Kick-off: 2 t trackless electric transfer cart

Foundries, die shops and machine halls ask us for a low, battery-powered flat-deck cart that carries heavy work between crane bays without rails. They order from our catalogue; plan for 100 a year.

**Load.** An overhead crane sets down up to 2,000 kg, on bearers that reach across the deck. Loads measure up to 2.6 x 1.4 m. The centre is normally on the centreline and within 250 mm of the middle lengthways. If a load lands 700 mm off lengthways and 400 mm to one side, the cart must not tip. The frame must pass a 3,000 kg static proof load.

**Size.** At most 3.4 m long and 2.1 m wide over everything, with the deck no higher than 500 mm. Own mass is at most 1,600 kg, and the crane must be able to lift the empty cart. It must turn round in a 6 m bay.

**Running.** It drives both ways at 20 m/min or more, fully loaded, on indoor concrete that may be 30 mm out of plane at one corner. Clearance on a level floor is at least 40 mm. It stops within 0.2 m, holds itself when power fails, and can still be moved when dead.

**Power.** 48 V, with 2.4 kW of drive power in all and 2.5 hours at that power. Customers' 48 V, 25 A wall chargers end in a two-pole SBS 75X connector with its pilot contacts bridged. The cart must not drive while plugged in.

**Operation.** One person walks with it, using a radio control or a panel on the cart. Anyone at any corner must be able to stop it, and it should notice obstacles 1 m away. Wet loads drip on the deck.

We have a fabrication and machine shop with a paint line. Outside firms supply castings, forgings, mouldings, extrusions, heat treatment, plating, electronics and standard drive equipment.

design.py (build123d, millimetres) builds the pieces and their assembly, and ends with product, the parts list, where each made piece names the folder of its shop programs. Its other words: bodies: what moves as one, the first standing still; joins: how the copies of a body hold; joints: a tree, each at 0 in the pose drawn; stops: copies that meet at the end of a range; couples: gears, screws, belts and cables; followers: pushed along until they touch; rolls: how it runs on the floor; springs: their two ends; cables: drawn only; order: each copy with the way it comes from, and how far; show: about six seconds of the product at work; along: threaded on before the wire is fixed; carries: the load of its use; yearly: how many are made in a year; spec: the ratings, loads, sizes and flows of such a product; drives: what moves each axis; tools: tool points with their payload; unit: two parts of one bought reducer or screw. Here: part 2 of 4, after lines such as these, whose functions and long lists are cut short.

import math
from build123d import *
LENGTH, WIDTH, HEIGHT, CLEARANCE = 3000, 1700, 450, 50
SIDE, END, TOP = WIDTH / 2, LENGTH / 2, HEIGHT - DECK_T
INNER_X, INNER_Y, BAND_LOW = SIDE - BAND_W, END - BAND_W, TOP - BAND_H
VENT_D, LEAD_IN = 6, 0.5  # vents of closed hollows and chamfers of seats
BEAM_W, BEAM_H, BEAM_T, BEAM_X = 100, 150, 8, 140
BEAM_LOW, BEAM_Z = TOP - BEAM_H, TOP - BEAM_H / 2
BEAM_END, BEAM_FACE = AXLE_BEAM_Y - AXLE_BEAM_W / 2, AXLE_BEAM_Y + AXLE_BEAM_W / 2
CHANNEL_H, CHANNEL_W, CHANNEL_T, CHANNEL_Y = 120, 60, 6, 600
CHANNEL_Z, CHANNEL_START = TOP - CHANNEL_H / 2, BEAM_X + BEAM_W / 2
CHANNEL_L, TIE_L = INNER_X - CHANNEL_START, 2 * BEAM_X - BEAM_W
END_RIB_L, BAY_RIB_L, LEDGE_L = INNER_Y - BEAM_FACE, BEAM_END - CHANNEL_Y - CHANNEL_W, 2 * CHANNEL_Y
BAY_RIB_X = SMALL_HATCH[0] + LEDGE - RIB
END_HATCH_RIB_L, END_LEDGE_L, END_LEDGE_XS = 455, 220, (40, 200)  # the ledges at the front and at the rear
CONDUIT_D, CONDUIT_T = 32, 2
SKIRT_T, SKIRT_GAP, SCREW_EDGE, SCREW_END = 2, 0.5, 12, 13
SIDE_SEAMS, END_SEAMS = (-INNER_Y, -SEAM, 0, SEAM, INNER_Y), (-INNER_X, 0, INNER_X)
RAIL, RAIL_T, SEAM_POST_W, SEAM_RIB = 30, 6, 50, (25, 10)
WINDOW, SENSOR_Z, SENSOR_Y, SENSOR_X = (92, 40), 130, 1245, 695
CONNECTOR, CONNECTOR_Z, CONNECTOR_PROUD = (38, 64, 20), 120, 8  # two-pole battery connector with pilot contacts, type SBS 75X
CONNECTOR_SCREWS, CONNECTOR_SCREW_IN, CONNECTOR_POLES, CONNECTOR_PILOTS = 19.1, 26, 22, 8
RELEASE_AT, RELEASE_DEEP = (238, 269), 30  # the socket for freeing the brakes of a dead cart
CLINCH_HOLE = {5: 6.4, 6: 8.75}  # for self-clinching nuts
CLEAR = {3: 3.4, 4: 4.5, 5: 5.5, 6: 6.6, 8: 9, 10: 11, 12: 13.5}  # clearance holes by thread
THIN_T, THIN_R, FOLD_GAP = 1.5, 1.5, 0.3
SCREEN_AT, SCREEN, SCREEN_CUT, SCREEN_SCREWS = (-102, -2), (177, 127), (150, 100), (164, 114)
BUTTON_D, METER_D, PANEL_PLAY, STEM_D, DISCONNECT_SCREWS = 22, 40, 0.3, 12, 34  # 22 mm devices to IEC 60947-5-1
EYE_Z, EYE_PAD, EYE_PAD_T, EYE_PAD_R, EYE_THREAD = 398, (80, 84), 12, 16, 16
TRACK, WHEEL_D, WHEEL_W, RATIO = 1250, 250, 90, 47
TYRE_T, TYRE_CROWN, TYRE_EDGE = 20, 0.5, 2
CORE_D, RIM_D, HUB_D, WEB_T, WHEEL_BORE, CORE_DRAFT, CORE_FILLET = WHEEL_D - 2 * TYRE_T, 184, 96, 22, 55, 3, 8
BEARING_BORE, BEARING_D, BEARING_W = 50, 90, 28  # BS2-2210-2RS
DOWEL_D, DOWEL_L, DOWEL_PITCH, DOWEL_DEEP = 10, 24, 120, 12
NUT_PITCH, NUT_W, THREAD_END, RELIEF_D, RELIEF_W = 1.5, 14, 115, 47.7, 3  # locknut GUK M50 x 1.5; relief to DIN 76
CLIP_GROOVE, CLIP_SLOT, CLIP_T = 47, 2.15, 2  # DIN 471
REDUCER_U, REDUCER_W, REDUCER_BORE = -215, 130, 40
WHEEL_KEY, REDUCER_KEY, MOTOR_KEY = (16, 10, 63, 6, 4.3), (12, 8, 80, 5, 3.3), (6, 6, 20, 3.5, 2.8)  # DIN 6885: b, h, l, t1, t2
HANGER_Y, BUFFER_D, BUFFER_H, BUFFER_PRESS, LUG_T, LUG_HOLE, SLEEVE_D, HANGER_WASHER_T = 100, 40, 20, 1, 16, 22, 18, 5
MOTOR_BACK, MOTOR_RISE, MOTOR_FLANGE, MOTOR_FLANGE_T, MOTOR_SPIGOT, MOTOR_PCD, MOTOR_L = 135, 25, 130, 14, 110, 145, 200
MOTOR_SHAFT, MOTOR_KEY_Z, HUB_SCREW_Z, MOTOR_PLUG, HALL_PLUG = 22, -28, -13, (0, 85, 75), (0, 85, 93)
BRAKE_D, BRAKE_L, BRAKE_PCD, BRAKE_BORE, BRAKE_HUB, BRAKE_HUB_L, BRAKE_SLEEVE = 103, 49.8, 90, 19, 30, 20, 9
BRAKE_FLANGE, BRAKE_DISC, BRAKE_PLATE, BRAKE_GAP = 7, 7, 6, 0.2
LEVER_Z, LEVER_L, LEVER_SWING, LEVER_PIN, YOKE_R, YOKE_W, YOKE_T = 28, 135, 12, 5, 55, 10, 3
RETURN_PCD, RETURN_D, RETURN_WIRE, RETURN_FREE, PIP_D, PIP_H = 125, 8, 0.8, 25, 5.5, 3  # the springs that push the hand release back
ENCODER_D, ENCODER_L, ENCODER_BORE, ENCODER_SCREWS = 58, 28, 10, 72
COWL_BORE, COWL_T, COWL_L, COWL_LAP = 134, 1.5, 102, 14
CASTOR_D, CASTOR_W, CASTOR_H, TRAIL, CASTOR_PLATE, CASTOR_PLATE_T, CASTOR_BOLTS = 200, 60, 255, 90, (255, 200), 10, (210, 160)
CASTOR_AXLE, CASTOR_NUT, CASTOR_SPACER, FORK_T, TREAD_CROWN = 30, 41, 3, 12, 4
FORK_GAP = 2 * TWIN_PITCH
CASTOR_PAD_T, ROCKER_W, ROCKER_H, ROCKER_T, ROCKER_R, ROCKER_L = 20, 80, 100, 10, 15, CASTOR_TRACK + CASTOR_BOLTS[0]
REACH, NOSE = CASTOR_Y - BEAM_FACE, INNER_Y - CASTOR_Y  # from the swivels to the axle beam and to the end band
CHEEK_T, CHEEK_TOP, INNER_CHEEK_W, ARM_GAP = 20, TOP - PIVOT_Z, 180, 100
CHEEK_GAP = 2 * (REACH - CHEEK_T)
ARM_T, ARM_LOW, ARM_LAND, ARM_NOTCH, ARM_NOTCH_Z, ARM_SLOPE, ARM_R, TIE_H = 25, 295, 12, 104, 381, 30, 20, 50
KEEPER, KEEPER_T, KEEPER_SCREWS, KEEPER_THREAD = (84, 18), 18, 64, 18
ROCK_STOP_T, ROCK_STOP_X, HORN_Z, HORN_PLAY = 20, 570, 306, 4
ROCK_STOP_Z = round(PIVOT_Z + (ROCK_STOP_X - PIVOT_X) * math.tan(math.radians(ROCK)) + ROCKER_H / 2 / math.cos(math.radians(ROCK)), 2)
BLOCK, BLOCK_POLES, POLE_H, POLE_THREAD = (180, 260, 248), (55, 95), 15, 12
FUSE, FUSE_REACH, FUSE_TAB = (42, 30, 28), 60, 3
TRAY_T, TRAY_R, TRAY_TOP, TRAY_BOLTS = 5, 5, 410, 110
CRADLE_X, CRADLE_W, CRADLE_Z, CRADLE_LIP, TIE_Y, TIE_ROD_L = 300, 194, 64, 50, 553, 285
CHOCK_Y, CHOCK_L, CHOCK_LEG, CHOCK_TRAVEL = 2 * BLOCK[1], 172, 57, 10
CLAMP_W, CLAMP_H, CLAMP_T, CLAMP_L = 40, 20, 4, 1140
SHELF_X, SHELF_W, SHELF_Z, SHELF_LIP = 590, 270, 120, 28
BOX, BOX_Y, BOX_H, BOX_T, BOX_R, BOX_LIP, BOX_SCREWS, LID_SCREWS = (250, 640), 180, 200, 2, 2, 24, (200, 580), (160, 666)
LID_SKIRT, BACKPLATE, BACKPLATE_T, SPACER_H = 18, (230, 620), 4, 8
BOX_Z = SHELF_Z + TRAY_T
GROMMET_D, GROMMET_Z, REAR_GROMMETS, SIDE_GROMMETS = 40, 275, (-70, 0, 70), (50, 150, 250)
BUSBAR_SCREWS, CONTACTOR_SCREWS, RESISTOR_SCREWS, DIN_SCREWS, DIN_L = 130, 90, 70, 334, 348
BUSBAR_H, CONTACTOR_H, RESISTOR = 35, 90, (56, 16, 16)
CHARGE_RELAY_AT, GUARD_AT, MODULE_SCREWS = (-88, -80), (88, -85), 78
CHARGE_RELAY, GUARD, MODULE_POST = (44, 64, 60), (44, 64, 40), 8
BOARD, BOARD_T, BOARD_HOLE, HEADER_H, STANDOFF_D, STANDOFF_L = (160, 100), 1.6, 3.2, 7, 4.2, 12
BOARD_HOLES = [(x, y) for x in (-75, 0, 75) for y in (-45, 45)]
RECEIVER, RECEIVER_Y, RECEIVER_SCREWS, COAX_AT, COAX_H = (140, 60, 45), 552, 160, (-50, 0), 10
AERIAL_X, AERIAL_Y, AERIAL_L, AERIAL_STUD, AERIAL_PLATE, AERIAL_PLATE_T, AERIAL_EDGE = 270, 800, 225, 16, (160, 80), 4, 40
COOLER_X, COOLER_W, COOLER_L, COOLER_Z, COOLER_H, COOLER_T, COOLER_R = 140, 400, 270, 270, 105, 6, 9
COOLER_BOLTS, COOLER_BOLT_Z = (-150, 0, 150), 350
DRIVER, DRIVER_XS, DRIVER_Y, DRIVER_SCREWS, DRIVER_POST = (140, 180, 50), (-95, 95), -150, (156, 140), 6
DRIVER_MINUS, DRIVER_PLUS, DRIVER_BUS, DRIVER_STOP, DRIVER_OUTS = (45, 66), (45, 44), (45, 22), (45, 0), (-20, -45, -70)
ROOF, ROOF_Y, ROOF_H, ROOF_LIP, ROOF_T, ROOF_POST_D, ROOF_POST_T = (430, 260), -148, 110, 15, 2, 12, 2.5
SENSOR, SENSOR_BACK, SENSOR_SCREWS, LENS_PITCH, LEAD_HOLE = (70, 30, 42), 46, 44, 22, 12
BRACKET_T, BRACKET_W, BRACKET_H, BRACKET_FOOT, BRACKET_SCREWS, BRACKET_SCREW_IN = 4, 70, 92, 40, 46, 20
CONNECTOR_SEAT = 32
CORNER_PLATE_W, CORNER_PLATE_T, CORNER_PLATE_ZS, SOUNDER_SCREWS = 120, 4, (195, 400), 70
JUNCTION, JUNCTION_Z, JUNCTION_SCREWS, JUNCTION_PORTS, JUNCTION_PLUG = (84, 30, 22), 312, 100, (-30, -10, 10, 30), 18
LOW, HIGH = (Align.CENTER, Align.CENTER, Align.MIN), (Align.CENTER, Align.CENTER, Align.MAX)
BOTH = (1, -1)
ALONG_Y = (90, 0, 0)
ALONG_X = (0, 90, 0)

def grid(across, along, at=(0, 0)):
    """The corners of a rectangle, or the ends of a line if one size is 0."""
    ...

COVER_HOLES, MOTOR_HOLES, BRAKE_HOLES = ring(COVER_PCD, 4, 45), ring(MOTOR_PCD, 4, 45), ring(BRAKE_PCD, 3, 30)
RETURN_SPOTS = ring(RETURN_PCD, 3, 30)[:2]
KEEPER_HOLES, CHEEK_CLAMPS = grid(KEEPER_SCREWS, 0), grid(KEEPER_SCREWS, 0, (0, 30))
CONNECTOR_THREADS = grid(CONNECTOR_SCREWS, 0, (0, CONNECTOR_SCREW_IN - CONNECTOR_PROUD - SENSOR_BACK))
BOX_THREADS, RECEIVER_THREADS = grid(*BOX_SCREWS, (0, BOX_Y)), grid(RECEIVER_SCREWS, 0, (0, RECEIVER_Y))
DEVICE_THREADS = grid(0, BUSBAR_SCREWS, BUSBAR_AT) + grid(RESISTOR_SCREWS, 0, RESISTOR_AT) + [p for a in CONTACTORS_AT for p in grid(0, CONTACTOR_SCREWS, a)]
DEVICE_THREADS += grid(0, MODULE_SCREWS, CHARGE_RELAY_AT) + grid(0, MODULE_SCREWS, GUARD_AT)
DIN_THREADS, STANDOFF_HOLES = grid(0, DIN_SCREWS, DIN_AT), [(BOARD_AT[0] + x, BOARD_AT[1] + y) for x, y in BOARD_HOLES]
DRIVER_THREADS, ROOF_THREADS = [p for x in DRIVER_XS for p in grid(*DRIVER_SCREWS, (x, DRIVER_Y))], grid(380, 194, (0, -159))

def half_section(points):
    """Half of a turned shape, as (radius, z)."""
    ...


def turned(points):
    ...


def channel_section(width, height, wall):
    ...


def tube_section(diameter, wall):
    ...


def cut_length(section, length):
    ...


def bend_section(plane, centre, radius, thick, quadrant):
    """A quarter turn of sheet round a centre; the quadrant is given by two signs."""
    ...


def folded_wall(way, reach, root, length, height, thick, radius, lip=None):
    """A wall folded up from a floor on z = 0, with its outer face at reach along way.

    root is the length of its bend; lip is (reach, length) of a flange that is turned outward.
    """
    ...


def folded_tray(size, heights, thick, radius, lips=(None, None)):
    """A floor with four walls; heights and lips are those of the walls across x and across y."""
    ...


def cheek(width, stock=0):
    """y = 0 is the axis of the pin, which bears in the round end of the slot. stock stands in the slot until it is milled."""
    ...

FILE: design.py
def make_inner_cheek():
    """Lies on the axle beam, welded along all four edges, and is the end plate of two arms."""
    return cheek(INNER_CHEEK_W)


def make_pivot_cheek():
    """The outer one, which is welded between the two arms."""
    return cheek(ARM_GAP)


def bridge_end(low, foot):
    """The front end of a plate that bridges the beam: it rises over the end conduit, and is welded to the end band."""
    return [(foot, low), (foot + ARM_SLOPE / 2, TOP - TIE_H), (NOSE, TOP - TIE_H), (NOSE, TOP)]


def make_pivot_arm():
    """Runs from the inner cheek over the beam to the end band; x = 0 is the beam's middle, and y the height above the floor.

    Its root leaves a land for an 8 mm fillet all round. With 2 t amidships that weld sees a range of 8 MPa when the cart reverses, and of 22
    when the whole front load goes over to one pin; with 2 t at x 450, y 900 it sees 34 MPa, and the arm over the beam 105.
    """
    root, notch = -CHEEK_GAP / 2, ARM_NOTCH / 2
    with BuildPart() as arm:
        with BuildSketch() as outline:
            Polygon((root, ARM_LOW), (-notch - ARM_SLOPE, ARM_LOW), (-notch, ARM_NOTCH_Z), (notch, ARM_NOTCH_Z), (notch + ARM_SLOPE, ARM_LOW),
                    *bridge_end(ARM_LOW, REACH + ARM_LAND), (root + 2 * ARM_SLOPE, TOP), (root + ARM_LAND, TOP - ARM_LAND), (root, TOP - ARM_LAND), align=None)
            fillet([v for v in outline.vertices() if ARM_NOTCH_Z <= round(v.Y) <= TOP - TIE_H and v.X < NOSE - 1], ARM_R)
        extrude(amount=ARM_T)
    return arm.part


def make_keeper_plate():
    """Shuts the slot of a cheek. It stops the pin when a step in the floor tips the beam, and carries the beam while the cart hangs on a crane."""
    with BuildPart() as keeper:
        with BuildSketch():
            Rectangle(*KEEPER)
            with Locations(*KEEPER_HOLES):
                Circle(CLEAR[6] / 2, mode=Mode.SUBTRACT)
        extrude(amount=KEEPER_T)
    return keeper.part


def make_stop_block():
    """Runs from the axle beam to the end band, placed as an arm is. Its horns stand clear of the beam, and catch it only if a blow twists it."""
    with BuildPart() as block:
        with BuildSketch() as outline:
            Polygon((-REACH, HORN_Z), *bridge_end(HORN_Z, ROCKER_W + ARM_SLOPE), (-REACH, TOP), align=None)
            fillet([v for v in outline.vertices() if round(v.Y) == TOP - TIE_H and v.X < NOSE - 1], ARM_R)
            with Locations((0, ROCK_STOP_Z)):
                RectangleRounded(ROCKER_W + 2 * HORN_PLAY, 2 * ROCKER_H, ROCKER_T, align=(Align.CENTER, Align.MAX), mode=Mode.SUBTRACT)
        extrude(amount=ROCK_STOP_T)
    return block.part


def make_castor_pad():
    with BuildPart() as pad:
        with BuildSketch():
            RectangleRounded(*CASTOR_PLATE, 10)
        extrude(amount=CASTOR_PAD_T)
        with GridLocations(*CASTOR_BOLTS, 2, 2):
            Hole(12 / 2)  # M12
    return pad.part


# ======== Carriers of the battery and the electrics
def hung_tray(width, floor_z, lip):
    """A channel whose ends are folded up to the cross channels; they spring by the 2 mm that the welded frame may be off."""
    with BuildPart() as tray:
        add(folded_tray((width, 2 * CHANNEL_Y), (lip, TRAY_TOP - floor_z), TRAY_T, TRAY_R))
        with Locations(*[(side * TRAY_BOLTS / 2, 0, CHANNEL_Z - floor_z) for side in BOTH]):
            Cylinder(CLEAR[10] / 2, LENGTH, rotation=ALONG_Y, mode=Mode.SUBTRACT)
    return tray.part


def make_battery_cradle():
    with BuildPart() as cradle:
        add(hung_tray(CRADLE_W, CRADLE_Z, CRADLE_LIP))
        with Locations(*grid(0, 2 * TIE_Y)):
            Hole(CLEAR[10] / 2)
    return cradle.part


def make_battery_chock():
    """Is pushed along its slot against the end of a row of blocks, and clamped by the tie rod's nuts."""
    with BuildPart() as chock:
        with BuildSketch():
            with Locations((0, TRAY_R + TRAY_T)):
                Rectangle(CHOCK_L, CHOCK_LEG - TRAY_R - TRAY_T, align=(Align.CENTER, Align.MIN))
            with Locations((0, TIE_Y - CHOCK_Y)):
                SlotCenterToCenter(CHOCK_TRAVEL, CLEAR[10], rotation=90, mode=Mode.SUBTRACT)
        extrude(amount=TRAY_T)
        add(folded_wall((0, -1), 0, CHOCK_L, CHOCK_L, CHOCK_LEG, TRAY_T, TRAY_R))
    return chock.part


def make_battery_clamp():
    with BuildPart() as clamp:
        extrude(channel_section(CLAMP_W, CLAMP_H, CLAMP_T), CLAMP_L / 2, both=True)
        with Locations(*grid(2 * TIE_Y, 0)):
            Hole(CLEAR[10] / 2)
    return clamp.part


def make_equipment_shelf():
    """Carries the control box and the receiver."""
    with BuildPart() as shelf:
        add(hung_tray(SHELF_W, SHELF_Z, SHELF_LIP))
        with Locations(*BOX_THREADS):
            Hole(5 / 2)  # M5
        with Locations(*RECEIVER_THREADS):
            Hole(4 / 2)  # M4
    return shelf.part


def make_control_box():
    with BuildPart() as box:
        add(folded_tray(BOX, (BOX_H, BOX_H), BOX_T, BOX_R, (None, (BOX[1] / 2 + BOX_LIP, BOX[0] - 2 * (BOX_T + FOLD_GAP)))))
        with GridLocations(*BOX_SCREWS, 2, 2):
            Hole(CLEAR[5] / 2)
        with GridLocations(*LID_SCREWS, 2, 2):
            Hole(CLINCH_HOLE[5] / 2)
        with Locations(*[(x, -BOX[1] / 2, GROMMET_Z - BOX_Z) for x in REAR_GROMMETS]):
            Cylinder(GROMMET_D / 2, 4 * BOX_T, rotation=ALONG_Y, mode=Mode.SUBTRACT)
        with Locations(*[(BOX[0] / 2, y, GROMMET_Z - BOX_Z) for y in SIDE_GROMMETS]):
            Cylinder(GROMMET_D / 2, 4 * BOX_T, rotation=ALONG_X, mode=Mode.SUBTRACT)
    return box.part


def make_box_lid():
    reach, length = BOX[0] / 2 + BOX_R + BOX_T, BOX[1] + 2 * BOX_LIP
    with BuildPart() as lid:
        Box(BOX[0], length, BOX_T, align=LOW)
        for side in BOTH:
            add(folded_wall((side, 0), reach, length, length, LID_SKIRT, BOX_T, BOX_R))
        with GridLocations(*LID_SCREWS, 2, 2):
            Hole(CLEAR[5] / 2)
    return lid.part


def make_backplate():
    with BuildPart() as plate:
        with BuildSketch():
            RectangleRounded(*BACKPLATE, 5)
            with GridLocations(*BOX_SCREWS, 2, 2):
                Circle(CLEAR[5] / 2, mode=Mode.SUBTRACT)
        extrude(amount=BACKPLATE_T)
        with Locations(*DEVICE_THREADS, *DIN_THREADS):
            Hole(4 / 2)  # M4
        with Locations(*STANDOFF_HOLES):
            Hole(STANDOFF_D / 2)
    return plate.part


def make_cooling_plate():
    with BuildPart() as plate:
        with Locations((0, -COOLER_R - COOLER_T)):
            Box(COOLER_W, COOLER_L - COOLER_R - COOLER_T, COOLER_T, align=(Align.CENTER, Align.MAX, Align.MIN))
        add(folded_wall((0, 1), 0, COOLER_W, COOLER_W, COOLER_H, COOLER_T, COOLER_R))
        with Locations(*[(x, 0, COOLER_BOLT_Z - COOLER_Z) for x in COOLER_BOLTS]):
            Cylinder(CLEAR[8] / 2, 4 * COOLER_T, rotation=ALONG_Y, mode=Mode.SUBTRACT)
        with Locations(*DRIVER_THREADS):
            Hole(4 / 2)  # M4
        with Locations(*ROOF_THREADS):
            Hole(6 / 2)  # M6
    return plate.part


def make_driver_roof():
    """Keeps what drips through the rear hatch off the drivers; it is drawn with its lips up."""
    with BuildPart() as roof:
        Box(ROOF[0], ROOF[1] - 4 * ROOF_T, ROOF_T, align=LOW)
        for side in BOTH:
            add(folded_wall((0, side), ROOF[1] / 2, ROOF[0], ROOF[0], ROOF_LIP, ROOF_T, ROOF_T))
        with Locations(*[(x, y - ROOF_Y) for x, y in ROOF_THREADS]):
            Hole(CLEAR[6] / 2)
    return roof.part


def make_roof_post():
    return cut_length(tube_section(ROOF_POST_D, ROOF_POST_T), ROOF_H)


def rail_bracket(height):
    """Stands on a lower rail, on a foot with slots for setting it; y = 0 is the face of its wall."""
    with BuildPart() as bracket:
        with Locations((0, -BRACKET_T)):
            Box(BRACKET_W, BRACKET_FOOT - 2 * BRACKET_T, BRACKET_T, align=(Align.CENTER, Align.MAX, Align.MIN))
        add(folded_wall((0, 1), BRACKET_T, BRACKET_W, BRACKET_W, height, BRACKET_T, BRACKET_T))
        with BuildSketch():
            with Locations(*grid(BRACKET_SCREWS, 0, (0, BRACKET_SCREW_IN - SENSOR_BACK))):
                SlotOverall(CLEAR[5] + 4, CLEAR[5], rotation=90)
        extrude(amount=BRACKET_T, mode=Mode.SUBTRACT)
    return bracket.part


def make_sensor_bracket():
    rise = SENSOR_Z - CLEARANCE - RAIL_T
    with BuildPart() as bracket:
        add(rail_bracket(BRACKET_H))
        with BuildSketch(Plane.XZ):
            with Locations((0, rise)):
                Circle(LEAD_HOLE / 2)
            with Locations(*grid(SENSOR_SCREWS, 0, (0, rise))):
                Circle(CLEAR[4] / 2)
        extrude(amount=-BRACKET_T, mode=Mode.SUBTRACT)
    return bracket.part


SEAT_RISE = CONNECTOR_Z - CLEARANCE - RAIL_T


def make_socket_bracket():
    """The charging socket lies on its upper flange, which leaves a way down to the screws of the foot."""
    knee = SEAT_RISE - 2 * BRACKET_T
    with BuildPart() as bracket:
        add(rail_bracket(knee))
        extrude(bend_section(Plane.YZ, (-BRACKET_T, knee), BRACKET_T, BRACKET_T, (1, 1)), CONNECTOR_SEAT / 2, both=True)
        with Locations((0, -BRACKET_T, SEAT_RISE)):
            Box(CONNECTOR_SEAT, BRACKET_FOOT - 2 * BRACKET_T, BRACKET_T, align=(Align.CENTER, Align.MAX, Align.MAX))
        with Locations(*[(x, y, SEAT_RISE) for x, y in CONNECTOR_THREADS]):
            Hole(3 / 2, BRACKET_T)  # M3
    return bracket.part


def make_interface_board():
    with BuildPart() as board:
        Box(*BOARD, BOARD_T, align=LOW)
        with Locations(*BOARD_HOLES):
            Hole(BOARD_HOLE / 2)
    return board.part


# ======== Standard parts
HEX = {8: (13, 5.3), 10: (16, 6.4), 12: (18, 7.5)}  # across flats, height
CAP = {5: (8.5, 4), 6: (10, 5), 8: (13, 6)}  # head diameter, key
BUTTON = {5: (9.5, 2.75, 3), 6: (10.5, 3.3, 4)}  # head diameter, height, key
PAN = {3: (5.6, 2.4), 4: (8, 3.1)}  # head diameter, height
CLINCH = {5: (8.7, 2), 6: (11, 4)}  # body diameter, height


def hexagon(flats, z=0):
    with BuildSketch(Plane.XY.offset(z)) as outline:
        RegularPolygon(flats / 2, 6, major_radius=False)
    return outline.sketch


def make_hex_bolt(d, length):
    with BuildPart() as bolt:
        Cylinder(d / 2, length, align=HIGH)
        extrude(hexagon(HEX[d][0]), HEX[d][1])
    return bolt.part


def make_cap_screw(d, length):
    with BuildPart() as screw:
        Cylinder(d / 2, length, align=HIGH)
        Cylinder(CAP[d][0] / 2, d, align=LOW)
        extrude(hexagon(CAP[d][1], d), -d / 2, mode=Mode.SUBTRACT)
    return screw.part


def make_button_screw(d, length):
    head, height, key = BUTTON[d]
    with BuildPart() as screw:
        with BuildSketch(Plane.XZ):
            with BuildLine():
                Polyline((0.6 * key, height), (0, height), (0, -length), (d / 2, -length), (d / 2, 0), (head / 2, 0), (head / 2, 0.5))
                RadiusArc((head / 2, 0.5), (0.6 * key, height), -0.55 * head)
            make_face()
        revolve(axis=Axis.Z)
        extrude(hexagon(key, height), -0.6 * height, mode=Mode.SUBTRACT)
    return screw.part


def make_pan_screw(d, length):
    head, height = PAN[d]
    with BuildPart() as screw:
        revolve(half_section([(0, -length), (d / 2, -length), (d / 2, 0), (head / 2, 0), (head / 2, 0.5 * height), (0.3 * head, height), (0, height)]), Axis.Z)
        with Locations(Pos(0, 0, height), Pos(0, 0, height) * Rot(0, 0, 90)):
            Box(0.5 * head, 0.2 * d, height, mode=Mode.SUBTRACT)
    return screw.part


def make_set_screw():
    with BuildPart() as screw:
        Cylinder(6 / 2, 6, align=HIGH)
        chamfer(screw.edges().sort_by(Axis.Z)[0], 1)
        extrude(hexagon(3), -3, mode=Mode.SUBTRACT)
    return screw.part


def make_lock_nut():
    with BuildPart() as nut:
        extrude(hexagon(HEX[10][0]), 8.4)
        Cylinder(7.5, 11.4, align=LOW)
        Hole(10 / 2)
    return nut.part


def make_nut(d, height):
    with BuildPart() as nut:
        extrude(hexagon(HEX[d][0]), height)
        Hole(d / 2)
    return nut.part


def make_dowel():
    with BuildPart() as dowel:
        Cylinder(DOWEL_D / 2, DOWEL_L, align=LOW)
        chamfer(dowel.edges().filter_by(GeomType.CIRCLE), 0.5)
    return dowel.part


def make_tie_rod():
    with BuildPart() as rod:
        Cylinder(10 / 2, TIE_ROD_L, align=HIGH)
    return rod.part


def make_clinch_nut(d):
    body, height = CLINCH[d]
    return turned([(d / 2, -0.9), (CLINCH_HOLE[d] / 2, -0.9), (CLINCH_HOLE[d] / 2, 0), (body / 2, 0), (body / 2, height), (d / 2, height)])


def make_sleeve(outer, bore, length):
    with BuildPart() as sleeve:
        Cylinder(outer / 2, length, align=LOW)
        Hole(bore / 2)
    return sleeve.part


def make_key(key):
    with BuildPart() as part:
        with BuildSketch():
            SlotOverall(key[2], key[0])
        extrude(amount=key[1])
    return part.part


def make_circlip():
    with BuildPart() as clip:
        with BuildSketch():
            with Locations((0, 1)):
                Circle(CLIP_GROOVE / 2 + 4.1)
            with Locations(*grid(11.3, 0, (0, -26.5))):
                RectangleRounded(5, 7, 1)
                Circle(1.25, mode=Mode.SUBTRACT)
            Circle(CLIP_GROOVE / 2, mode=Mode.SUBTRACT)
            Rectangle(6.4, CLIP_GROOVE, align=(Align.CENTER, Align.MAX), mode=Mode.SUBTRACT)
        extrude(amount=CLIP_T)
    return clip.part


def make_axle_nut():
    with BuildPart() as nut:
        revolve(half_section([(BEARING_BORE / 2, 0), (30.5, 0), (35, 3), (35, NUT_W), (BEARING_BORE / 2, NUT_W)]), Axis.Z)
        with PolarLocations(35, 4):
            Box(5, 6, 2 * NUT_W, mode=Mode.SUBTRACT)  # for the hook spanner
    return nut.part


def make_shaft_seal(shaft, outer, w):
    """The air side lies on z = 0."""
    r = shaft / 2
    return turned([(outer / 2, 0), (outer / 2, w), (outer / 2 - 2.5, w), (outer / 2 - 2.5, 2.2),
                   (r + 2.5, 2.2), (r + 2.5, w - 0.5), (r + 1.8, w - 0.5), (r, w - 2.2), (r + 1.7, 2), (r + 1.7, 0)])


def make_bearing_outer():
    r, w = BEARING_D / 2, BEARING_W / 2
    return turned([(r - 1, -w), (r, 1 - w), (r, w - 1), (r - 1, w), (31.5, w), (31.5, w - 2), (38.5, w - 2), (41, 0), (38.5, 2 - w), (31.5, 2 - w), (31.5, -w)])


def make_bearing_inner():
    # Its two rows of rollers are drawn as part of the ring
    r, w = BEARING_BORE / 2, BEARING_W / 2
    row = [(r + 1, w), (30, w), (30, w - 2.1), (38.45, w - 2.1), (40.7, 1), (32, 1)]
    return turned([(r, w - 1), *row, *[(a, -z) for a, z in row[::-1]], (r, 1 - w)])


def make_grease_nipple():
    with BuildPart() as nipple:
        revolve(half_section([(0, -5.5), (4, -5.5), (4, 0), (3, 0), (3, 3), (2.45, 4.4),
                              (2.45, 5.8), (3.25, 6.8), (3.25, 7.9), (1.6, 10.5), (0, 10.5)]), Axis.Z)
        extrude(hexagon(9), 3)
    return nipple.part


def make_eye_bolt():
    with BuildPart() as eye:
        Cylinder(EYE_THREAD / 2, 27, align=HIGH)
        Cone(17, 11, 11, align=LOW)
        with Locations((0, 0, 29)):
            Torus(22, 6, rotation=(0, 90, 0))
    return eye.part


def make_conduit_bush():
    r = CONDUIT_D / 2 - CONDUIT_T
    barbs = [p for z in (-10, -6) for p in ((r - 0.2, z), (r + 0.4, z + 3), (r - 0.2, z + 3))]
    return turned([(r - 1, -10), *barbs, (r - 0.2, 0), (CONDUIT_D / 2, 0), (CONDUIT_D / 2, 2), (r, 2), (r - 1, 1)])


NECK_D, NECK_L, STRAP = 35, 9, (4.8, 1.3)


def make_grommet():
    # A tie gathers the neck on the cables, and so takes their pull; both are drawn round
    a, b, c = GROMMET_D / 2 - 4, GROMMET_D / 2, GROMMET_D / 2 + 4
    neck = [(a, NECK_L), (NECK_D / 2, NECK_L), (NECK_D / 2, 2.2)]
    return turned([*neck, (c, 2.2), (c, 0), (b, 0), (b, -BOX_T), (b + 2, -BOX_T), (b - 1, -BOX_T - 4), (a, -BOX_T - 4)])


def make_cable_tie():
    with BuildPart() as tie:
        Cylinder(NECK_D / 2 + STRAP[1], STRAP[0], align=LOW)
        with Locations((NECK_D / 2 + 2.8, 0, 0)):
            Box(5.6, 8, 7.9, align=LOW)  # its head
        Hole(NECK_D / 2)
    return tie.part


# ======== Drive wheel, about the axle
def make_wheel_core():
    """Hub, web and rim, with a drafted hollow in each side."""
    half = WHEEL_W / 2
    run = math.tan(math.radians(CORE_DRAFT)) * (half - WEB_T / 2)
    hollow = [(HUB_D / 2, WEB_T / 2), (RIM_D / 2, WEB_T / 2), (RIM_D / 2 + run, half), (HUB_D / 2 - run, half)]
    with BuildPart() as core:
        with BuildSketch(Plane.XZ) as section:
            with Locations((WHEEL_BORE / 2, 0)):
                Rectangle((CORE_D - WHEEL_BORE) / 2, WHEEL_W, align=(Align.MIN, Align.CENTER))
            for side in BOTH:
                Polygon(*[(r, side * z) for r, z in hollow[::side]], align=None, mode=Mode.SUBTRACT)
            fillet([v for v in section.vertices() if abs(abs(v.Y) - WEB_T / 2) < 0.01], CORE_FILLET)
        revolve(axis=Axis.Z)
        chamfer(core.edges().filter_by(GeomType.CIRCLE).filter_by(lambda e: abs(e.radius - WHEEL_BORE / 2) < 0.01), LEAD_IN)
        Box(WHEEL_BORE / 2 + WHEEL_KEY[4], WHEEL_KEY[0], WHEEL_W, align=(Align.MIN, Align.CENTER, Align.CENTER), mode=Mode.SUBTRACT)
    return core.part


def make_tyre():
    r, w = WHEEL_D / 2 - TYRE_CROWN, WHEEL_W / 2
    side = [(CORE_D / 2, w), (r - TYRE_EDGE, w), (r, w - TYRE_EDGE)]
    return turned([*side, (WHEEL_D / 2, 0), *[(a, -z) for a, z in side[::-1]]])


# ======== Reducer, about the axle and turned as the cart is; its teeth and its intermediate shafts aren't drawn
INPUT_PLANE = Plane(origin=(0, -MOTOR_BACK, MOTOR_RISE), x_dir=(1, 0, 0), z_dir=(0, -1, 0))


def reducer_outline(wall):
    with BuildSketch(Plane.YZ) as outline:
        Circle(72 - wall)
        with Locations((-MOTOR_BACK + 8 + 2 * wall, MOTOR_RISE)):
            RectangleRounded(MOTOR_BACK - 3 * wall, MOTOR_FLANGE - 2 * wall, 24 - wall, align=(Align.MIN, Align.CENTER))
    return outline.sketch


def make_reducer_case():
    with BuildPart() as case:
        extrude(reducer_outline(0), REDUCER_W / 2 - 12, both=True)
        Cylinder(50, REDUCER_W - 4, rotation=ALONG_X)
        with BuildSketch(INPUT_PLANE):
            RectangleRounded(MOTOR_FLANGE, MOTOR_FLANGE, 12)
        extrude(amount=-20)
        with BuildSketch():  # the torque lug lies level with the axle, so it moves along the hanger's bolt
            with Locations((0, HANGER_Y - 25)):
                SlotCenterToCenter(50, BUFFER_D + 6, rotation=90)
            with Locations((0, HANGER_Y)):
                Circle(LUG_HOLE / 2, mode=Mode.SUBTRACT)
        extrude(amount=LUG_T / 2, both=True)
        extrude(reducer_outline(8), REDUCER_W / 2 - 20, both=True, mode=Mode.SUBTRACT)
        Cylinder(27.55, REDUCER_W, rotation=ALONG_X, mode=Mode.SUBTRACT)
        with Locations(INPUT_PLANE):
            Hole(MOTOR_SPIGOT / 2, 4.5)
            Hole(18.05, 40)
            with Locations(*MOTOR_HOLES):
                Hole(8 / 2, 19)  # M8
            with Locations((0, 0, HUB_SCREW_Z)):
                Cylinder(4, MOTOR_FLANGE / 2, rotation=ALONG_Y, align=LOW, mode=Mode.SUBTRACT)  # way to the input hub's set screw
    return case.part


def make_reducer_output():
    with BuildPart() as shaft:
        Cylinder(27.5, REDUCER_W, rotation=ALONG_X)
        Cylinder(32, REDUCER_W - 40.2, rotation=ALONG_X)
        with Locations((25, 0, 0)):
            Cylinder(61, 20, rotation=ALONG_X)  # bevel wheel
        Cylinder(REDUCER_BORE / 2, REDUCER_W, rotation=ALONG_X, mode=Mode.SUBTRACT)
        Box(REDUCER_W, REDUCER_KEY[0], REDUCER_BORE / 2 + REDUCER_KEY[4], align=LOW, mode=Mode.SUBTRACT)
    return shaft.part


def make_reducer_input():
    """Drawn on the motor's axis."""
    with BuildPart() as shaft:
        revolve(half_section([(0, -98), (14, -98), (14, -70), (18, -62), (18, -30), (22, -30), (22, -24.1), (18, -24.1), (18, -5), (0, -5)]), Axis.Z)
        Hole(MOTOR_SHAFT / 2, 52)
        Box(MOTOR_KEY[0], MOTOR_SHAFT / 2 + MOTOR_KEY[4], 52, align=(Align.CENTER, Align.MIN, Align.MAX), mode=Mode.SUBTRACT)
        with Locations((0, 0, HUB_SCREW_Z)):
            Cylinder(6 / 2, MOTOR_SHAFT, rotation=ALONG_Y, align=LOW, mode=Mode.SUBTRACT)  # M6
    return shaft.part


# ======== Motor, brake and encoder; z runs rearward from the flange, and y points up
MOTOR_BEARING_ZS, STUB_Z, STUB_FLAT = (8, MOTOR_L - 23), MOTOR_L + 29, 4.5
ROTOR_KEYWAYS = (MOTOR_SHAFT, MOTOR_KEY_Z), (BRAKE_BORE, MOTOR_L + BRAKE_FLANGE + BRAKE_HUB_L / 2)  # diameter, z


def make_motor_housing():
    with BuildPart() as housing:
        with BuildSketch():
            RectangleRounded(MOTOR_FLANGE, MOTOR_FLANGE, 6)
            with Locations(*MOTOR_HOLES):
                Circle(CLEAR[8] / 2, mode=Mode.SUBTRACT)
        extrude(amount=MOTOR_FLANGE_T)
        Cylinder(MOTOR_SPIGOT / 2 - 0.02, 4, align=HIGH)
        with BuildSketch(Plane.XY.offset(MOTOR_FLANGE_T)):
            Circle(60)
            with PolarLocations(60, 16, 11.25):
                Rectangle(8, 4)  # cooling ribs
        extrude(amount=MOTOR_L - MOTOR_FLANGE_T - COWL_LAP)
        with Locations((0, 0, MOTOR_L)):
            Cylinder(COWL_BORE / 2, COWL_LAP, align=HIGH)
        with Locations((0, MOTOR_PLUG[1], MOTOR_PLUG[2])):
            Box(44, 30, 50, align=(Align.CENTER, Align.MAX, Align.CENTER))  # terminal box
        a, b = MOTOR_BEARING_ZS
        revolve(half_section([(0, -4), (13, -4), (13, a), (26, a), (26, a + 15), (54, a + 15), (54, b), (26, b),
                              (26, b + 15), (13, b + 15), (13, MOTOR_L), (0, MOTOR_L)]), Axis.Z, mode=Mode.SUBTRACT)
        with Locations(*[(x, y, MOTOR_L) for x, y in BRAKE_HOLES]):
            Hole(5 / 2, 14)  # M5
        with Locations(*[(side * COWL_BORE / 2, 0, MOTOR_L - COWL_LAP / 2) for side in BOTH]):
            Cylinder(4 / 2, 18, rotation=ALONG_X, mode=Mode.SUBTRACT)  # M4
    return housing.part


def make_motor_stator():
    return turned([(34, 45), (37, 45), (37, 28), (50, 28), (50, 45), (54, 45), (54, 155), (50, 155), (50, 172), (37, 172), (37, 155), (34, 155)])


def make_motor_rotor():
    a, b = MOTOR_BEARING_ZS
    steps = [(MOTOR_SHAFT, -50, -4), (25, -4, a + 15), (31, a + 15, 45), (66, 45, 155), (31, 155, b),
             (25, b, MOTOR_L - 1), (BRAKE_BORE, MOTOR_L - 1, STUB_Z), (ENCODER_BORE, STUB_Z, MOTOR_L + 70)]
    with BuildPart() as rotor:
        revolve(half_section([(0, -50), *[(d / 2, z) for d, *ends in steps for z in ends], (0, MOTOR_L + 70)]), Axis.Z)
        for diameter, z in ROTOR_KEYWAYS:
            with BuildSketch(Plane.XZ.offset(MOTOR_KEY[3] - diameter / 2)):
                with Locations((0, z)):
                    SlotOverall(MOTOR_KEY[2], MOTOR_KEY[0], rotation=90)
            extrude(amount=-MOTOR_KEY[1], mode=Mode.SUBTRACT)
        with Locations((0, STUB_FLAT, STUB_Z)):
            Box(ENCODER_BORE, 2, 50, align=(Align.CENTER, Align.MIN, Align.MIN), mode=Mode.SUBTRACT)  # the flat that turns the encoder
    return rotor.part


def spring_lugs(radius, z):
    """A lug for each return spring, which reaches in to a ring of that radius."""
    with BuildSketch(Plane.XY.offset(z)) as lugs:
        for x, y in RETURN_SPOTS:
            with Locations(Location((x, y, 0), (0, 0, math.degrees(math.atan2(y, x))))):
                Circle(RETURN_D / 2)
                Rectangle(RETURN_PCD / 2 - radius, RETURN_D, align=(Align.MAX, Align.CENTER))
    return lugs.sketch

def make_brake_body():
    low = BRAKE_FLANGE + BRAKE_DISC + BRAKE_PLATE + BRAKE_GAP
    with BuildPart() as body:
        Cylinder(BRAKE_D / 2, BRAKE_FLANGE, align=LOW)  # the disc rubs on this steel flange
        with Locations((0, 0, low)):
            Cylinder(BRAKE_D / 2, BRAKE_L - low, align=LOW)
        extrude(spring_lugs(BRAKE_D / 2 - 1, 0), YOKE_T)
        with Locations(*[(x, y, YOKE_T) for x, y in RETURN_SPOTS]):
            Cylinder(PIP_D / 2, PIP_H, align=LOW)
        with Locations((0, 0, LEVER_Z + YOKE_W / 2)):
            Box(YOKE_W, YOKE_R + YOKE_T, YOKE_T, align=(Align.CENTER, Align.MIN, Align.MIN))  # the hand release rests against this stop
        Hole(BRAKE_HUB / 2 + 0.5)
        with Locations(*BRAKE_HOLES):
            Cylinder(BRAKE_SLEEVE / 2, low, align=LOW)
            Hole(5.3 / 2)
        with Locations(*[(x, y, BRAKE_L) for x, y in grid(ENCODER_SCREWS, 0)]):
            Hole(3 / 2, 7)  # M3
        with Locations(*[(x, y, LEVER_Z) for x, y in grid(BRAKE_D, 0)]):
            Cylinder(LEVER_PIN / 2 + 0.05, 2 * LEVER_PIN + 1, rotation=ALONG_X, mode=Mode.SUBTRACT)
    return body.part


def make_brake_lever():
    """The hand release stands up through the cowl's slot. Pushed toward the motor it lifts the plate; it has no latch, and springs back when let go."""
    with BuildPart() as lever:
        with BuildSketch(Plane.XY.offset(LEVER_Z)):
            Circle(YOKE_R + YOKE_T)
            Circle(YOKE_R, mode=Mode.SUBTRACT)
            with Locations((0, -YOKE_W / 2)):
                Rectangle(COWL_BORE, COWL_BORE, align=(Align.CENTER, Align.MIN), mode=Mode.INTERSECT)
        extrude(amount=YOKE_W / 2, both=True)
        extrude(spring_lugs(YOKE_R + 1, LEVER_Z - YOKE_W / 2), YOKE_T)
        with Locations(*[(x, y, LEVER_Z - YOKE_W / 2) for x, y in RETURN_SPOTS]):
            Cylinder(PIP_D / 2, PIP_H, align=HIGH)
        with Locations(*[(x, y, LEVER_Z) for x, y in grid(BRAKE_D, 0)]):
            Cylinder(LEVER_PIN / 2, 2 * LEVER_PIN, rotation=ALONG_X)
        with BuildSketch(Plane.XZ.offset(-LEVER_L)):
            with Locations((0, LEVER_Z)):
                Circle(4)
        extrude(amount=LEVER_L - YOKE_R - 1)
        with Locations((0, LEVER_L, LEVER_Z)):
            Sphere(10)
    return lever.part


def make_brake_plate():
    with BuildPart() as plate:
        with BuildSketch(Plane.XY.offset(BRAKE_FLANGE + BRAKE_DISC + BRAKE_GAP)):
            Circle(BRAKE_D / 2 - 0.5)
            Circle(BRAKE_HUB / 2 + 0.5, mode=Mode.SUBTRACT)
            with Locations(*BRAKE_HOLES):
                Circle(BRAKE_SLEEVE / 2 + 0.2, mode=Mode.SUBTRACT)
        extrude(amount=BRAKE_PLATE)
    return plate.part


def make_brake_disc():
    with BuildPart() as disc:
        with Locations((0, 0, BRAKE_FLANGE + BRAKE_GAP / 2)):
            Cylinder((BRAKE_PCD - BRAKE_SLEEVE) / 2 - 1, BRAKE_DISC, align=LOW)
            Cylinder(BRAKE_HUB / 2, BRAKE_HUB_L, align=LOW)
            Hole(BRAKE_BORE / 2)
            Box(MOTOR_KEY[0], BRAKE_BORE / 2 + MOTOR_KEY[4], BRAKE_HUB_L, align=(Align.CENTER, Align.MIN, Align.MIN), mode=Mode.SUBTRACT)
    return disc.part


def make_encoder_body():
    with BuildPart() as body:
        revolve(half_section([(9.05, 0), (ENCODER_D / 2, 0), (ENCODER_D / 2, ENCODER_L), (0, ENCODER_L),
                              (0, 25), (9.05, 25), (9.05, 14.1), (24, 14.1), (24, 11.9), (9.05, 11.9)]), Axis.Z)
        with BuildSketch():
            SlotCenterToCenter(ENCODER_SCREWS, 10)  # spring tether
            Circle(ENCODER_D / 2 - 1, mode=Mode.SUBTRACT)
            with Locations(*grid(ENCODER_SCREWS, 0)):
                Circle(CLEAR[3] / 2, mode=Mode.SUBTRACT)
        extrude(amount=1)
    return body.part


def make_encoder_disc():
    with BuildPart() as disc:
        revolve(half_section([(0, 0.5), (9, 0.5), (9, 12), (22, 12), (22, 14), (9, 14), (9, 23), (0, 23)]), Axis.Z)
        with BuildSketch():
            Circle(ENCODER_BORE / 2)
            with Locations((0, STUB_FLAT)):
                Rectangle(ENCODER_BORE, 2, align=(Align.CENTER, Align.MIN), mode=Mode.SUBTRACT)
        extrude(amount=23, mode=Mode.SUBTRACT)
    return disc.part


def make_brake_cowl():
    r = COWL_BORE / 2
    with BuildPart() as cowl:
        revolve(half_section([(r, 0), (r + COWL_T, 0), (r + COWL_T, COWL_L - 6), (r + COWL_T - 6, COWL_L), (0, COWL_L),
                              (0, COWL_L - COWL_T), (r - 5.2, COWL_L - COWL_T), (r, COWL_L - 6.7)]), Axis.Z)
        with Locations((0, 0, COWL_LAP / 2)):
            Cylinder(CLEAR[4] / 2, 2 * COWL_BORE, rotation=ALONG_X, mode=Mode.SUBTRACT)
        Box(14, COWL_BORE, COWL_L - 16, align=(Align.CENTER, Align.MIN, Align.MIN), mode=Mode.SUBTRACT)  # way for the leads and the hand release
    return cowl.part


# ======== Castor; the top of its plate is z = 0, and its two wheels trail at -y
CASTOR_AXLE_AT = (0, -TRAIL, CASTOR_D / 2 - CASTOR_H)
THRUST, TAPER, WHEEL_BEARING = (110, 85, 19), (62, 35, 18), (62, CASTOR_AXLE, 16)  # 51117, 32007, 6206: outside, bore, width
CROWN_TOP, CROWN_LOW, CROWN_HALF = -CASTOR_PLATE_T - THRUST[2], -53, 64


def make_castor_plate():
    with BuildPart() as plate:
        with BuildSketch():
            RectangleRounded(*CASTOR_PLATE, 12)
            with GridLocations(*CASTOR_BOLTS, 2, 2):
                Circle(CLEAR[12] / 2, mode=Mode.SUBTRACT)
        extrude(amount=-CASTOR_PLATE_T)
        Cylinder(THRUST[1] / 2, -CROWN_TOP - 2, align=HIGH)
        Cylinder(TAPER[1] / 2, -CROWN_LOW + 10, align=HIGH)  # kingpin
        extrude(hexagon(46, CROWN_LOW), -9)  # its nut
    return plate.part


def make_castor_fork():
    _, y, z = CASTOR_AXLE_AT
    with BuildPart() as fork:
        with BuildSketch(Plane.YZ) as leg:
            Polygon((-CROWN_HALF, CROWN_TOP), (y - 36, z - 30), (y + 28, z - 30), (CROWN_HALF, CROWN_LOW), (CROWN_HALF, CROWN_TOP), align=None)
            fillet(leg.vertices().group_by(Axis.Y)[0], 20)
        extrude(amount=FORK_GAP / 2 + FORK_T, both=True)
        with Locations((0, 0, CROWN_LOW)):
            Box(FORK_GAP, 2 * CASTOR_D, CASTOR_H, align=HIGH, mode=Mode.SUBTRACT)
            Cylinder(TAPER[0] / 2, TAPER[2], align=LOW, mode=Mode.SUBTRACT)
        with Locations((0, 0, CROWN_TOP)):
            Cylinder(THRUST[0] / 2 + 6, THRUST[2] - 2, align=LOW)
            Cylinder(THRUST[0] / 2, THRUST[2], align=LOW, mode=Mode.SUBTRACT)
        Hole(TAPER[0] / 2 - 4)
        with Locations((0, 0, CROWN_TOP)):
            Cylinder(THRUST[1] / 2 + 1, 1, align=HIGH, mode=Mode.SUBTRACT)
        with Locations(CASTOR_AXLE_AT):
            Cylinder(CASTOR_AXLE / 2, CASTOR_D, rotation=ALONG_X, mode=Mode.SUBTRACT)
            with Locations((FORK_GAP / 2 + FORK_T, CASTOR_NUT / 2, 0)):
                Box(8, 6, 20, align=(Align.MIN, Align.MIN, Align.CENTER))  # keeps the axle's head from turning
    return fork.part


def make_castor_axle():
    outside = FORK_GAP / 2 + FORK_T
    with BuildPart() as axle:
        Cylinder(CASTOR_AXLE / 2, 2 * outside)
        for side in BOTH:
            extrude(hexagon(CASTOR_NUT, side * outside), side * 10)
            with Locations(*[(0, 0, side * z) for z in (CASTOR_SPACER / 2, (FORK_GAP - CASTOR_SPACER) / 2)]):
                Cylinder(19, CASTOR_SPACER)  # spacers on both sides of a wheel
    return axle.part


def make_castor_centre():
    w, seat = CASTOR_W / 2, CASTOR_W / 2 - WHEEL_BEARING[2]
    side = [(27, seat), (WHEEL_BEARING[0] / 2, seat), (WHEEL_BEARING[0] / 2, w), (41, w), (44, 8), (72, 8), (76, w), (85, w), (85, w / 2), (88, w / 2)]
    return turned(side + [(r, -z) for r, z in side[::-1]])


def make_castor_tread():
    """Hard and crowned, so that it stands on a short patch; the two wheels of a castor roll round each other as it swivels."""
    r, w = CASTOR_D / 2, CASTOR_W / 2
    with BuildPart() as tread:
        with BuildSketch(Plane.XZ):
            with BuildLine():
                Polyline((r - TREAD_CROWN, w), (85, w), (85, w / 2), (88, w / 2), (88, -w / 2), (85, -w / 2), (85, -w), (r - TREAD_CROWN, -w))
                ThreePointArc((r - TREAD_CROWN, -w), (r, 0), (r - TREAD_CROWN, w))
            make_face()
        revolve(axis=Axis.Z)
    return tread.part


# ======== Devices in panels; z = 0 is the panel's front
def barrel(d, length):
    return [(0, -length), (d / 2, -length), (d / 2, 0)]


def make_ring_nut(d):
    with BuildPart() as nut:
        with Locations((0, 0, -THIN_T)):
            Cylinder(d / 2 + 3.5, 6, align=HIGH)
            with PolarLocations(d / 2 + 3.5, 6):
                Box(2, 3, 12, mode=Mode.SUBTRACT)
        Hole(d / 2)
    return nut.part


BARREL_L, CONTACTS_DEEP, LAMP_DEEP, METER_GLASS, STOP_STROKE = 13, 47, 40, (30, 18), 5


def make_contacts():
    with BuildPart() as contacts:
        with Locations((0, 0, -BARREL_L)):
            Box(29.5, 29.5, 6, align=HIGH)
            with GridLocations(10, 0, 2, 1):
                Box(9.7, 38, CONTACTS_DEEP - BARREL_L, align=HIGH)
            Box(2, 30, CONTACTS_DEEP - BARREL_L, align=HIGH)
    return contacts.part


def make_stop_body():
    return turned([*barrel(BUTTON_D, BARREL_L), (14.75, 0), (14.75, 10), (13.75, 11), (9.15, 11), (9.15, 5), (0, 5)])


def mushroom(diameter, height, top, stem, root):
    with BuildPart() as head:
        with Locations((0, 0, top)):
            Cylinder(diameter / 2, height, align=HIGH)
        fillet(head.edges().sort_by(Axis.Z)[-1], 0.4 * height)
        with Locations((0, 0, root)):
            Cylinder(stem / 2, top - height - root, align=LOW)
    return head.part


def make_stop_head():
    return mushroom(32, 16, 39, 18.2, 5 + STOP_STROKE)


def make_switch_bezel():
    return turned([*barrel(BUTTON_D, BARREL_L), (15, 0), (15, 7), (13, 9), (11.5, 9), (11.5, 3), (0, 3)])


def make_selector_handle():
    with BuildPart() as handle:
        with Locations((0, 0, 3)):
            Cylinder(11.4, 9, align=LOW)
        with BuildSketch(Plane.XY.offset(12)):
            SlotOverall(26, 7, rotation=90)
        extrude(amount=13)
    return handle.part


def make_switch_key():
    # The lock's barrel, the key in it and the spare key on its ring are drawn as one
    with BuildPart() as key:
        with Locations((0, 0, 3)):
            Cylinder(11.4, 8, align=LOW)
        with BuildSketch(Plane.YZ):
            with Locations((0, 15), (-23, 36)):
                Rectangle(8, 10)
            with Locations((0, 27), (-24, 36)):
                Circle(10)
            with Locations((-32, 36)):
                Rectangle(14, 7, align=(Align.MAX, Align.CENTER))
            with Locations((-11, 33)):
                Circle(8)
                Circle(6.5, mode=Mode.SUBTRACT)
        extrude(amount=1, both=True)
    return key.part


def make_dial_body():
    return turned([*barrel(BUTTON_D, LAMP_DEEP), (19, 0), (19, 10), (17.5, 12), (0, 12)])


def make_dial_knob():
    with BuildPart() as knob:
        with BuildSketch(Plane.XY.offset(12)):
            Circle(17)
            with PolarLocations(19, 10):
                Circle(3, mode=Mode.SUBTRACT)
        extrude(amount=15)
    return knob.part


def make_lamp():
    with BuildPart() as lamp:
        Cylinder(14, 13, align=LOW)
        fillet(lamp.edges().sort_by(Axis.Z)[-1], 5)
        Cylinder(BUTTON_D / 2, LAMP_DEEP, align=HIGH)
    return lamp.part


def make_release_socket():
    """Takes the plug of the pack that frees the brakes; its cap is drawn shut."""
    return turned([*barrel(BUTTON_D, RELEASE_DEEP), (15, 0), (15, 7), (13, 9), (0, 9)])


def make_meter():
    with BuildPart() as meter:
        revolve(half_section([*barrel(METER_D, LAMP_DEEP), (24, 0), (24, 4), (22, 6), (0, 6)]), Axis.Z)
        with Locations((0, 0, 5)):
            Box(*METER_GLASS, 1, align=HIGH, mode=Mode.SUBTRACT)
            Box(METER_GLASS[0] - 2, METER_GLASS[1] - 2, 1, align=LOW, mode=Mode.SUBTRACT)
    return meter.part


def make_pane(width, height, top):
    with BuildPart() as pane:
        with Locations((0, 0, top)):
            Box(width, height, 1, align=HIGH)
    return pane.part


SCREEN_T, SCREEN_DEEP, GLASS, BEZEL_BAND, BEZEL_BANDS = 9, 36, (146, 82), (146, 10), 104


def make_touchscreen():
    with BuildPart() as screen:
        with BuildSketch():
            RectangleRounded(*SCREEN, 4)
        extrude(amount=SCREEN_T)
        chamfer(screen.faces().sort_by(Axis.Z)[-1].edges(), 1.5)
        Box(SCREEN_CUT[0] - 1, SCREEN_CUT[1] - 1, SCREEN_DEEP, align=HIGH)
        with Locations((0, 0, SCREEN_T)):
            Box(*GLASS, 3, align=HIGH, mode=Mode.SUBTRACT)
            with GridLocations(0, BEZEL_BANDS, 1, 2):
                Box(*BEZEL_BAND, 1, align=HIGH, mode=Mode.SUBTRACT)
        with GridLocations(*SCREEN_SCREWS, 2, 2):
            Cylinder(4 / 2, 7.5, align=LOW, mode=Mode.SUBTRACT)  # M4
    return screen.part


DISCONNECT_DEEP, STEM_L, STEM_IN, STEM_STROKE, DISCONNECT_STUDS = 70, 28, 20, 8, grid(26, 0, (0, 10))


def make_disconnect():
    with BuildPart() as switch:
        with BuildSketch(Plane.XY.offset(-THIN_T)):
            RectangleRounded(50, 48, 5)
        extrude(amount=THIN_T + 10 - DISCONNECT_DEEP)
        with Locations(*[(x, y, -DISCONNECT_DEEP) for x, y in DISCONNECT_STUDS]):
            Cylinder(7, 10, align=LOW)
        with Locations((0, 0, -THIN_T)):
            Hole(STEM_D / 2 + 0.05, STEM_IN + STEM_STROKE - THIN_T)
            with GridLocations(0, DISCONNECT_SCREWS, 1, 2):
                Cylinder(4 / 2, 10, align=HIGH, mode=Mode.SUBTRACT)  # M4
    return switch.part


def make_disconnect_stem():
    return turned([(0, -STEM_IN), (STEM_D / 2, -STEM_IN), (STEM_D / 2, STEM_L), (0, STEM_L)])


def make_disconnect_knob():
    with BuildPart() as knob:
        add(mushroom(36, 14, 42, 20, STEM_L - 10))
        Cylinder(STEM_D / 2, STEM_L + 1, align=LOW, mode=Mode.SUBTRACT)  # M12
    return knob.part


# ======== Sensors and sounders; z = 0 is the back, which has two M4 holes
LEAD_L, BACK_THREAD = 10, 10
SENSOR_FACE, LENS_D = (54, 22), 14


def make_sensor():
    with BuildPart() as sensor:
        with BuildSketch():
            RectangleRounded(SENSOR[0], SENSOR[1], 3)
        extrude(amount=SENSOR[2])
        Cylinder(LEAD_HOLE / 2 - 1, LEAD_L, align=HIGH)
        with GridLocations(SENSOR_SCREWS, 0, 2, 1):
            Cylinder(4 / 2, BACK_THREAD, align=LOW, mode=Mode.SUBTRACT)
        with Locations((0, 0, SENSOR[2])):
            Box(*SENSOR_FACE, 2, align=HIGH, mode=Mode.SUBTRACT)
    return sensor.part


def make_sensor_face():
    with BuildPart() as face:
        add(make_pane(*SENSOR_FACE, SENSOR[2] - 1))
        with GridLocations(LENS_PITCH, 0, 2, 1):
            Hole(LENS_D / 2)
    return face.part


def make_sensor_lens():
    return turned([(0, 0), (LENS_D / 2, 0), (LENS_D / 2, 1), (LENS_D / 4, 2), (0, 2.3)])


def make_sounder():
    with BuildPart() as sounder:
        revolve(half_section([(0, -LEAD_L), (5, -LEAD_L), (5, 0), (44, 0), (52, 28), (52, 33), (48, 33), (18, 14), (12, 26), (0, 28)]), Axis.Z)
        with GridLocations(SOUNDER_SCREWS, 0, 2, 1):
            Cylinder(4 / 2, BACK_THREAD, align=LOW, mode=Mode.SUBTRACT)
    return sounder.part


# ======== Boxed units; z = 0 is the face that they stand on
EAR_T = 3


def footed(size, holes, screw):
    """A case on a foot plate that reaches out to its screws."""
    foot = [max(size[k], 2 * max(p[k] for p in holes) + 3 * screw) for k in (0, 1)]
    with BuildPart() as unit:
        with BuildSketch():
            RectangleRounded(*foot, 3)
            with Locations(*holes):
                Circle(CLEAR[screw] / 2, mode=Mode.SUBTRACT)
        extrude(amount=EAR_T)
        with BuildSketch():
            RectangleRounded(size[0], size[1], 3)
        extrude(amount=size[2])
    return unit.part


def with_posts(body, posts, diameter, top, height):
    with BuildPart() as unit:
        add(body)
        with Locations(*[(x, y, top) for x, y in posts]):
            Cylinder(diameter / 2, height, align=HIGH)
    return unit.part


def make_junction_box():
    return with_posts(footed(JUNCTION, grid(JUNCTION_SCREWS, 0), 4), [(x, 0) for x in JUNCTION_PORTS], 15, JUNCTION[2] + JUNCTION_PLUG, JUNCTION_PLUG)


BUSBAR_STUDS, CONTACTOR_STUDS, MODULE_STUDS = [(0, y) for y in (-42, -14, 14, 42)], grid(30, 0), grid(0, 44)
CONTACTOR_COIL, CONTACTOR_MIRROR = grid(0, 52)


def make_main_fuse():
    """Its tab is screwed onto the plus pole, so no cable lies ahead of it."""
    with BuildPart() as fuse:
        with BuildSketch():
            with Locations((FUSE_REACH / 4, 0)):
                SlotCenterToCenter(FUSE_REACH / 2, 26)
            Circle(CLEAR[8] / 2, mode=Mode.SUBTRACT)
        extrude(amount=FUSE_TAB)
        with BuildSketch():
            with Locations((FUSE_REACH, 0)):
                RectangleRounded(FUSE[0], FUSE[1], 3, align=(Align.MAX, Align.CENTER))
        extrude(amount=FUSE[2])
    return fuse.part


def make_busbar():
    return with_posts(footed((28, 116, BUSBAR_H - 10), grid(0, BUSBAR_SCREWS), 4), BUSBAR_STUDS, 16, BUSBAR_H, 10)


def make_contactor():
    return with_posts(footed((60, 74, CONTACTOR_H - 10), grid(0, CONTACTOR_SCREWS), 4), CONTACTOR_STUDS, 24, CONTACTOR_H, 10)


def module(size):
    """A case with a stud at each end, and its small terminals in the lid between them."""
    return with_posts(footed(size, grid(0, MODULE_SCREWS), 4), MODULE_STUDS, 14, size[2] + MODULE_POST, MODULE_POST)


def make_charge_relay():
    return module(CHARGE_RELAY)


def make_battery_guard():
    return module(GUARD)


def make_resistor():
    return footed(RESISTOR, grid(RESISTOR_SCREWS, 0), 4)


def make_receiver():
    return with_posts(footed(RECEIVER, grid(RECEIVER_SCREWS, 0), 4), [COAX_AT], 9, RECEIVER[2] + COAX_H, COAX_H)


def make_aerial():
    return turned([(0, AERIAL_STUD), (12 / 2, AERIAL_STUD), (12 / 2, 0), (13, 0), (13, -20), (4, -50), (2.5, -AERIAL_L), (0, -AERIAL_L)])


def make_charging_socket():
    """y = 0 is its mouth, with a pocket for each pole and two pilot contacts between them; the charger's lead ends in its twin."""
    width, length, height = CONNECTOR
    with BuildPart() as socket:
        Box(width, length, height, align=(Align.CENTER, Align.MIN, Align.MIN))
        fillet(socket.edges().filter_by(Axis.Y), 1.5)
        with BuildSketch(Plane.XZ):
            with Locations((0, height / 2)):
                with GridLocations(CONNECTOR_POLES, 0, 2, 1):
                    RectangleRounded(11, height - 6, 2)
                with GridLocations(0, CONNECTOR_PILOTS, 1, 2):
                    Circle(2)
        extrude(amount=-18, mode=Mode.SUBTRACT)
        with Locations(*grid(CONNECTOR_SCREWS, 0, (0, CONNECTOR_SCREW_IN))):
            Hole(3.6 / 2)
    return socket.part


def make_motor_driver():
    posts = [(side * x, y) for x, y in (DRIVER_MINUS, DRIVER_PLUS, DRIVER_BUS, DRIVER_STOP) for side in BOTH] + [(0, y) for y in DRIVER_OUTS]
    return with_posts(footed(DRIVER, grid(*DRIVER_SCREWS), 4), posts, 18, DRIVER[2] + DRIVER_POST, DRIVER_POST)


POLES, POLE_Z = grid(0, 2 * BLOCK_POLES[1], (BLOCK_POLES[0], 0)), BLOCK[2] + POLE_H  # minus, plus


def make_battery():
    with BuildPart() as block:
        with BuildSketch():
            RectangleRounded(BLOCK[0], BLOCK[1], 8)
        extrude(amount=BLOCK[2])
        chamfer(block.faces().sort_by(Axis.Z)[0].edges(), 3)
        with Locations(*[(x, y, POLE_Z) for x, y in POLES]):
            Cylinder(13, POLE_H, align=HIGH)
            Hole(8 / 2, POLE_THREAD)  # M8
    return block.part


def make_din_rail():
    """Top hat rail 35 x 7.5, EN 60715."""
    half = [(13.5, 0), (13.5, 6.5), (17.5, 6.5), (17.5, 7.5), (12.5, 7.5), (12.5, 1)]
    with BuildPart() as rail:
        with BuildSketch(Plane.XZ):
            Polygon(*half, *[(-x, z) for x, z in half[::-1]], align=None)
        extrude(amount=DIN_L / 2, both=True)
        with GridLocations(0, DIN_SCREWS, 1, 2):
            Hole(CLEAR[4] / 2)
    return rail.part


def make_rail_device(size):
    """A case with a terminal ledge on each side and a spring clip that grips the rail's rims."""
    x, z = size[0] / 2, size[2]
    half = [(17.5, 7.5), (17.5, 6.5), (16, 6.5), (16, 4), (x, 4), (x, z - 12), (0.6 * x, z - 12), (0.6 * x, z)]
    with BuildPart() as device:
        with BuildSketch(Plane.XZ):
            Polygon(*half, *[(-a, b) for a, b in half[::-1]], align=None)
        extrude(amount=size[1] / 2, both=True)
    return device.part


# ======== Places. A face of the cart has x along it, to the right as one faces it, y inward and z up
RIGHT, LEFT = Location((SIDE, 0, 0), (0, 0, 90)), Location((-SIDE, 0, 0), (0, 0, -90))
FRONT, REAR = Location((0, END, 0), (0, 0, 180)), Location((0, -END, 0))
SIDES, ENDS = (RIGHT, LEFT), (FRONT, REAR)
FLIP, UPRIGHT = Rot(0, 180, 0), Rot(0, -90, 0)


def on(face, u, z, out=0):
    """On a face, with z pointing out of the cart and y up."""
    return face * Location((u, -out, z), ALONG_Y)


def frame(origin, x, z):
    return Plane(origin=origin, x_dir=x, z_dir=z).location


def rib_at(x, y, way):
    return frame((x, y, TOP), (0, way, 0), (0, 0, -1))


def spread(places, points, z=0, turn=Location()):
    return [place * Pos(x, y, z) * turn for place in places for x, y in points]


def each(places, offset):
    return [place * offset for place in places]


def at(piece, places):
    return [place * piece for place in places]


WEBS = [frame((side * BEAM_X + x, 0, BEAM_Z), (0, 1, 0), (1, 0, 0)) for side in BOTH for x in (BEAM_W / 2 - BEAM_T, -BEAM_W / 2)]
CHANNELS = [frame((side * (CHANNEL_START + CHANNEL_L / 2), end * CHANNEL_Y, CHANNEL_Z), (side, 0, 0), (0, end, 0)) for side in BOTH for end in BOTH]
TIE_SPOTS = (CHANNEL_Y, 1), (-CHANNEL_Y, -1), (-CHANNEL_W / 2, 1)
BAY_RIBS = [rib_at(side * x, end * (BEAM_END - BAY_RIB_L / 2), side * way) for side in BOTH for end in BOTH for x, way in ((BAY_RIB_X, 1), (INNER_X, -1))]
END_LEDGES = [frame((x, end * y, TOP), (end * way, 0, 0), (0, 0, -1)) for x, end in zip(END_LEDGE_XS, BOTH) for y, way in ((BEAM_FACE, -1), (INNER_Y, 1))]
FACE_SEAMS = [(face, SIDE_SEAMS) for face in SIDES] + [(face, END_SEAMS) for face in ENDS]
SEAM_POSTS = [on(face, u, (CLEARANCE + BAND_LOW) / 2, -SKIRT_T - RAIL_T / 2) * Rot(0, 0, 90) for face, seams in FACE_SEAMS for u in seams[1:-1]]
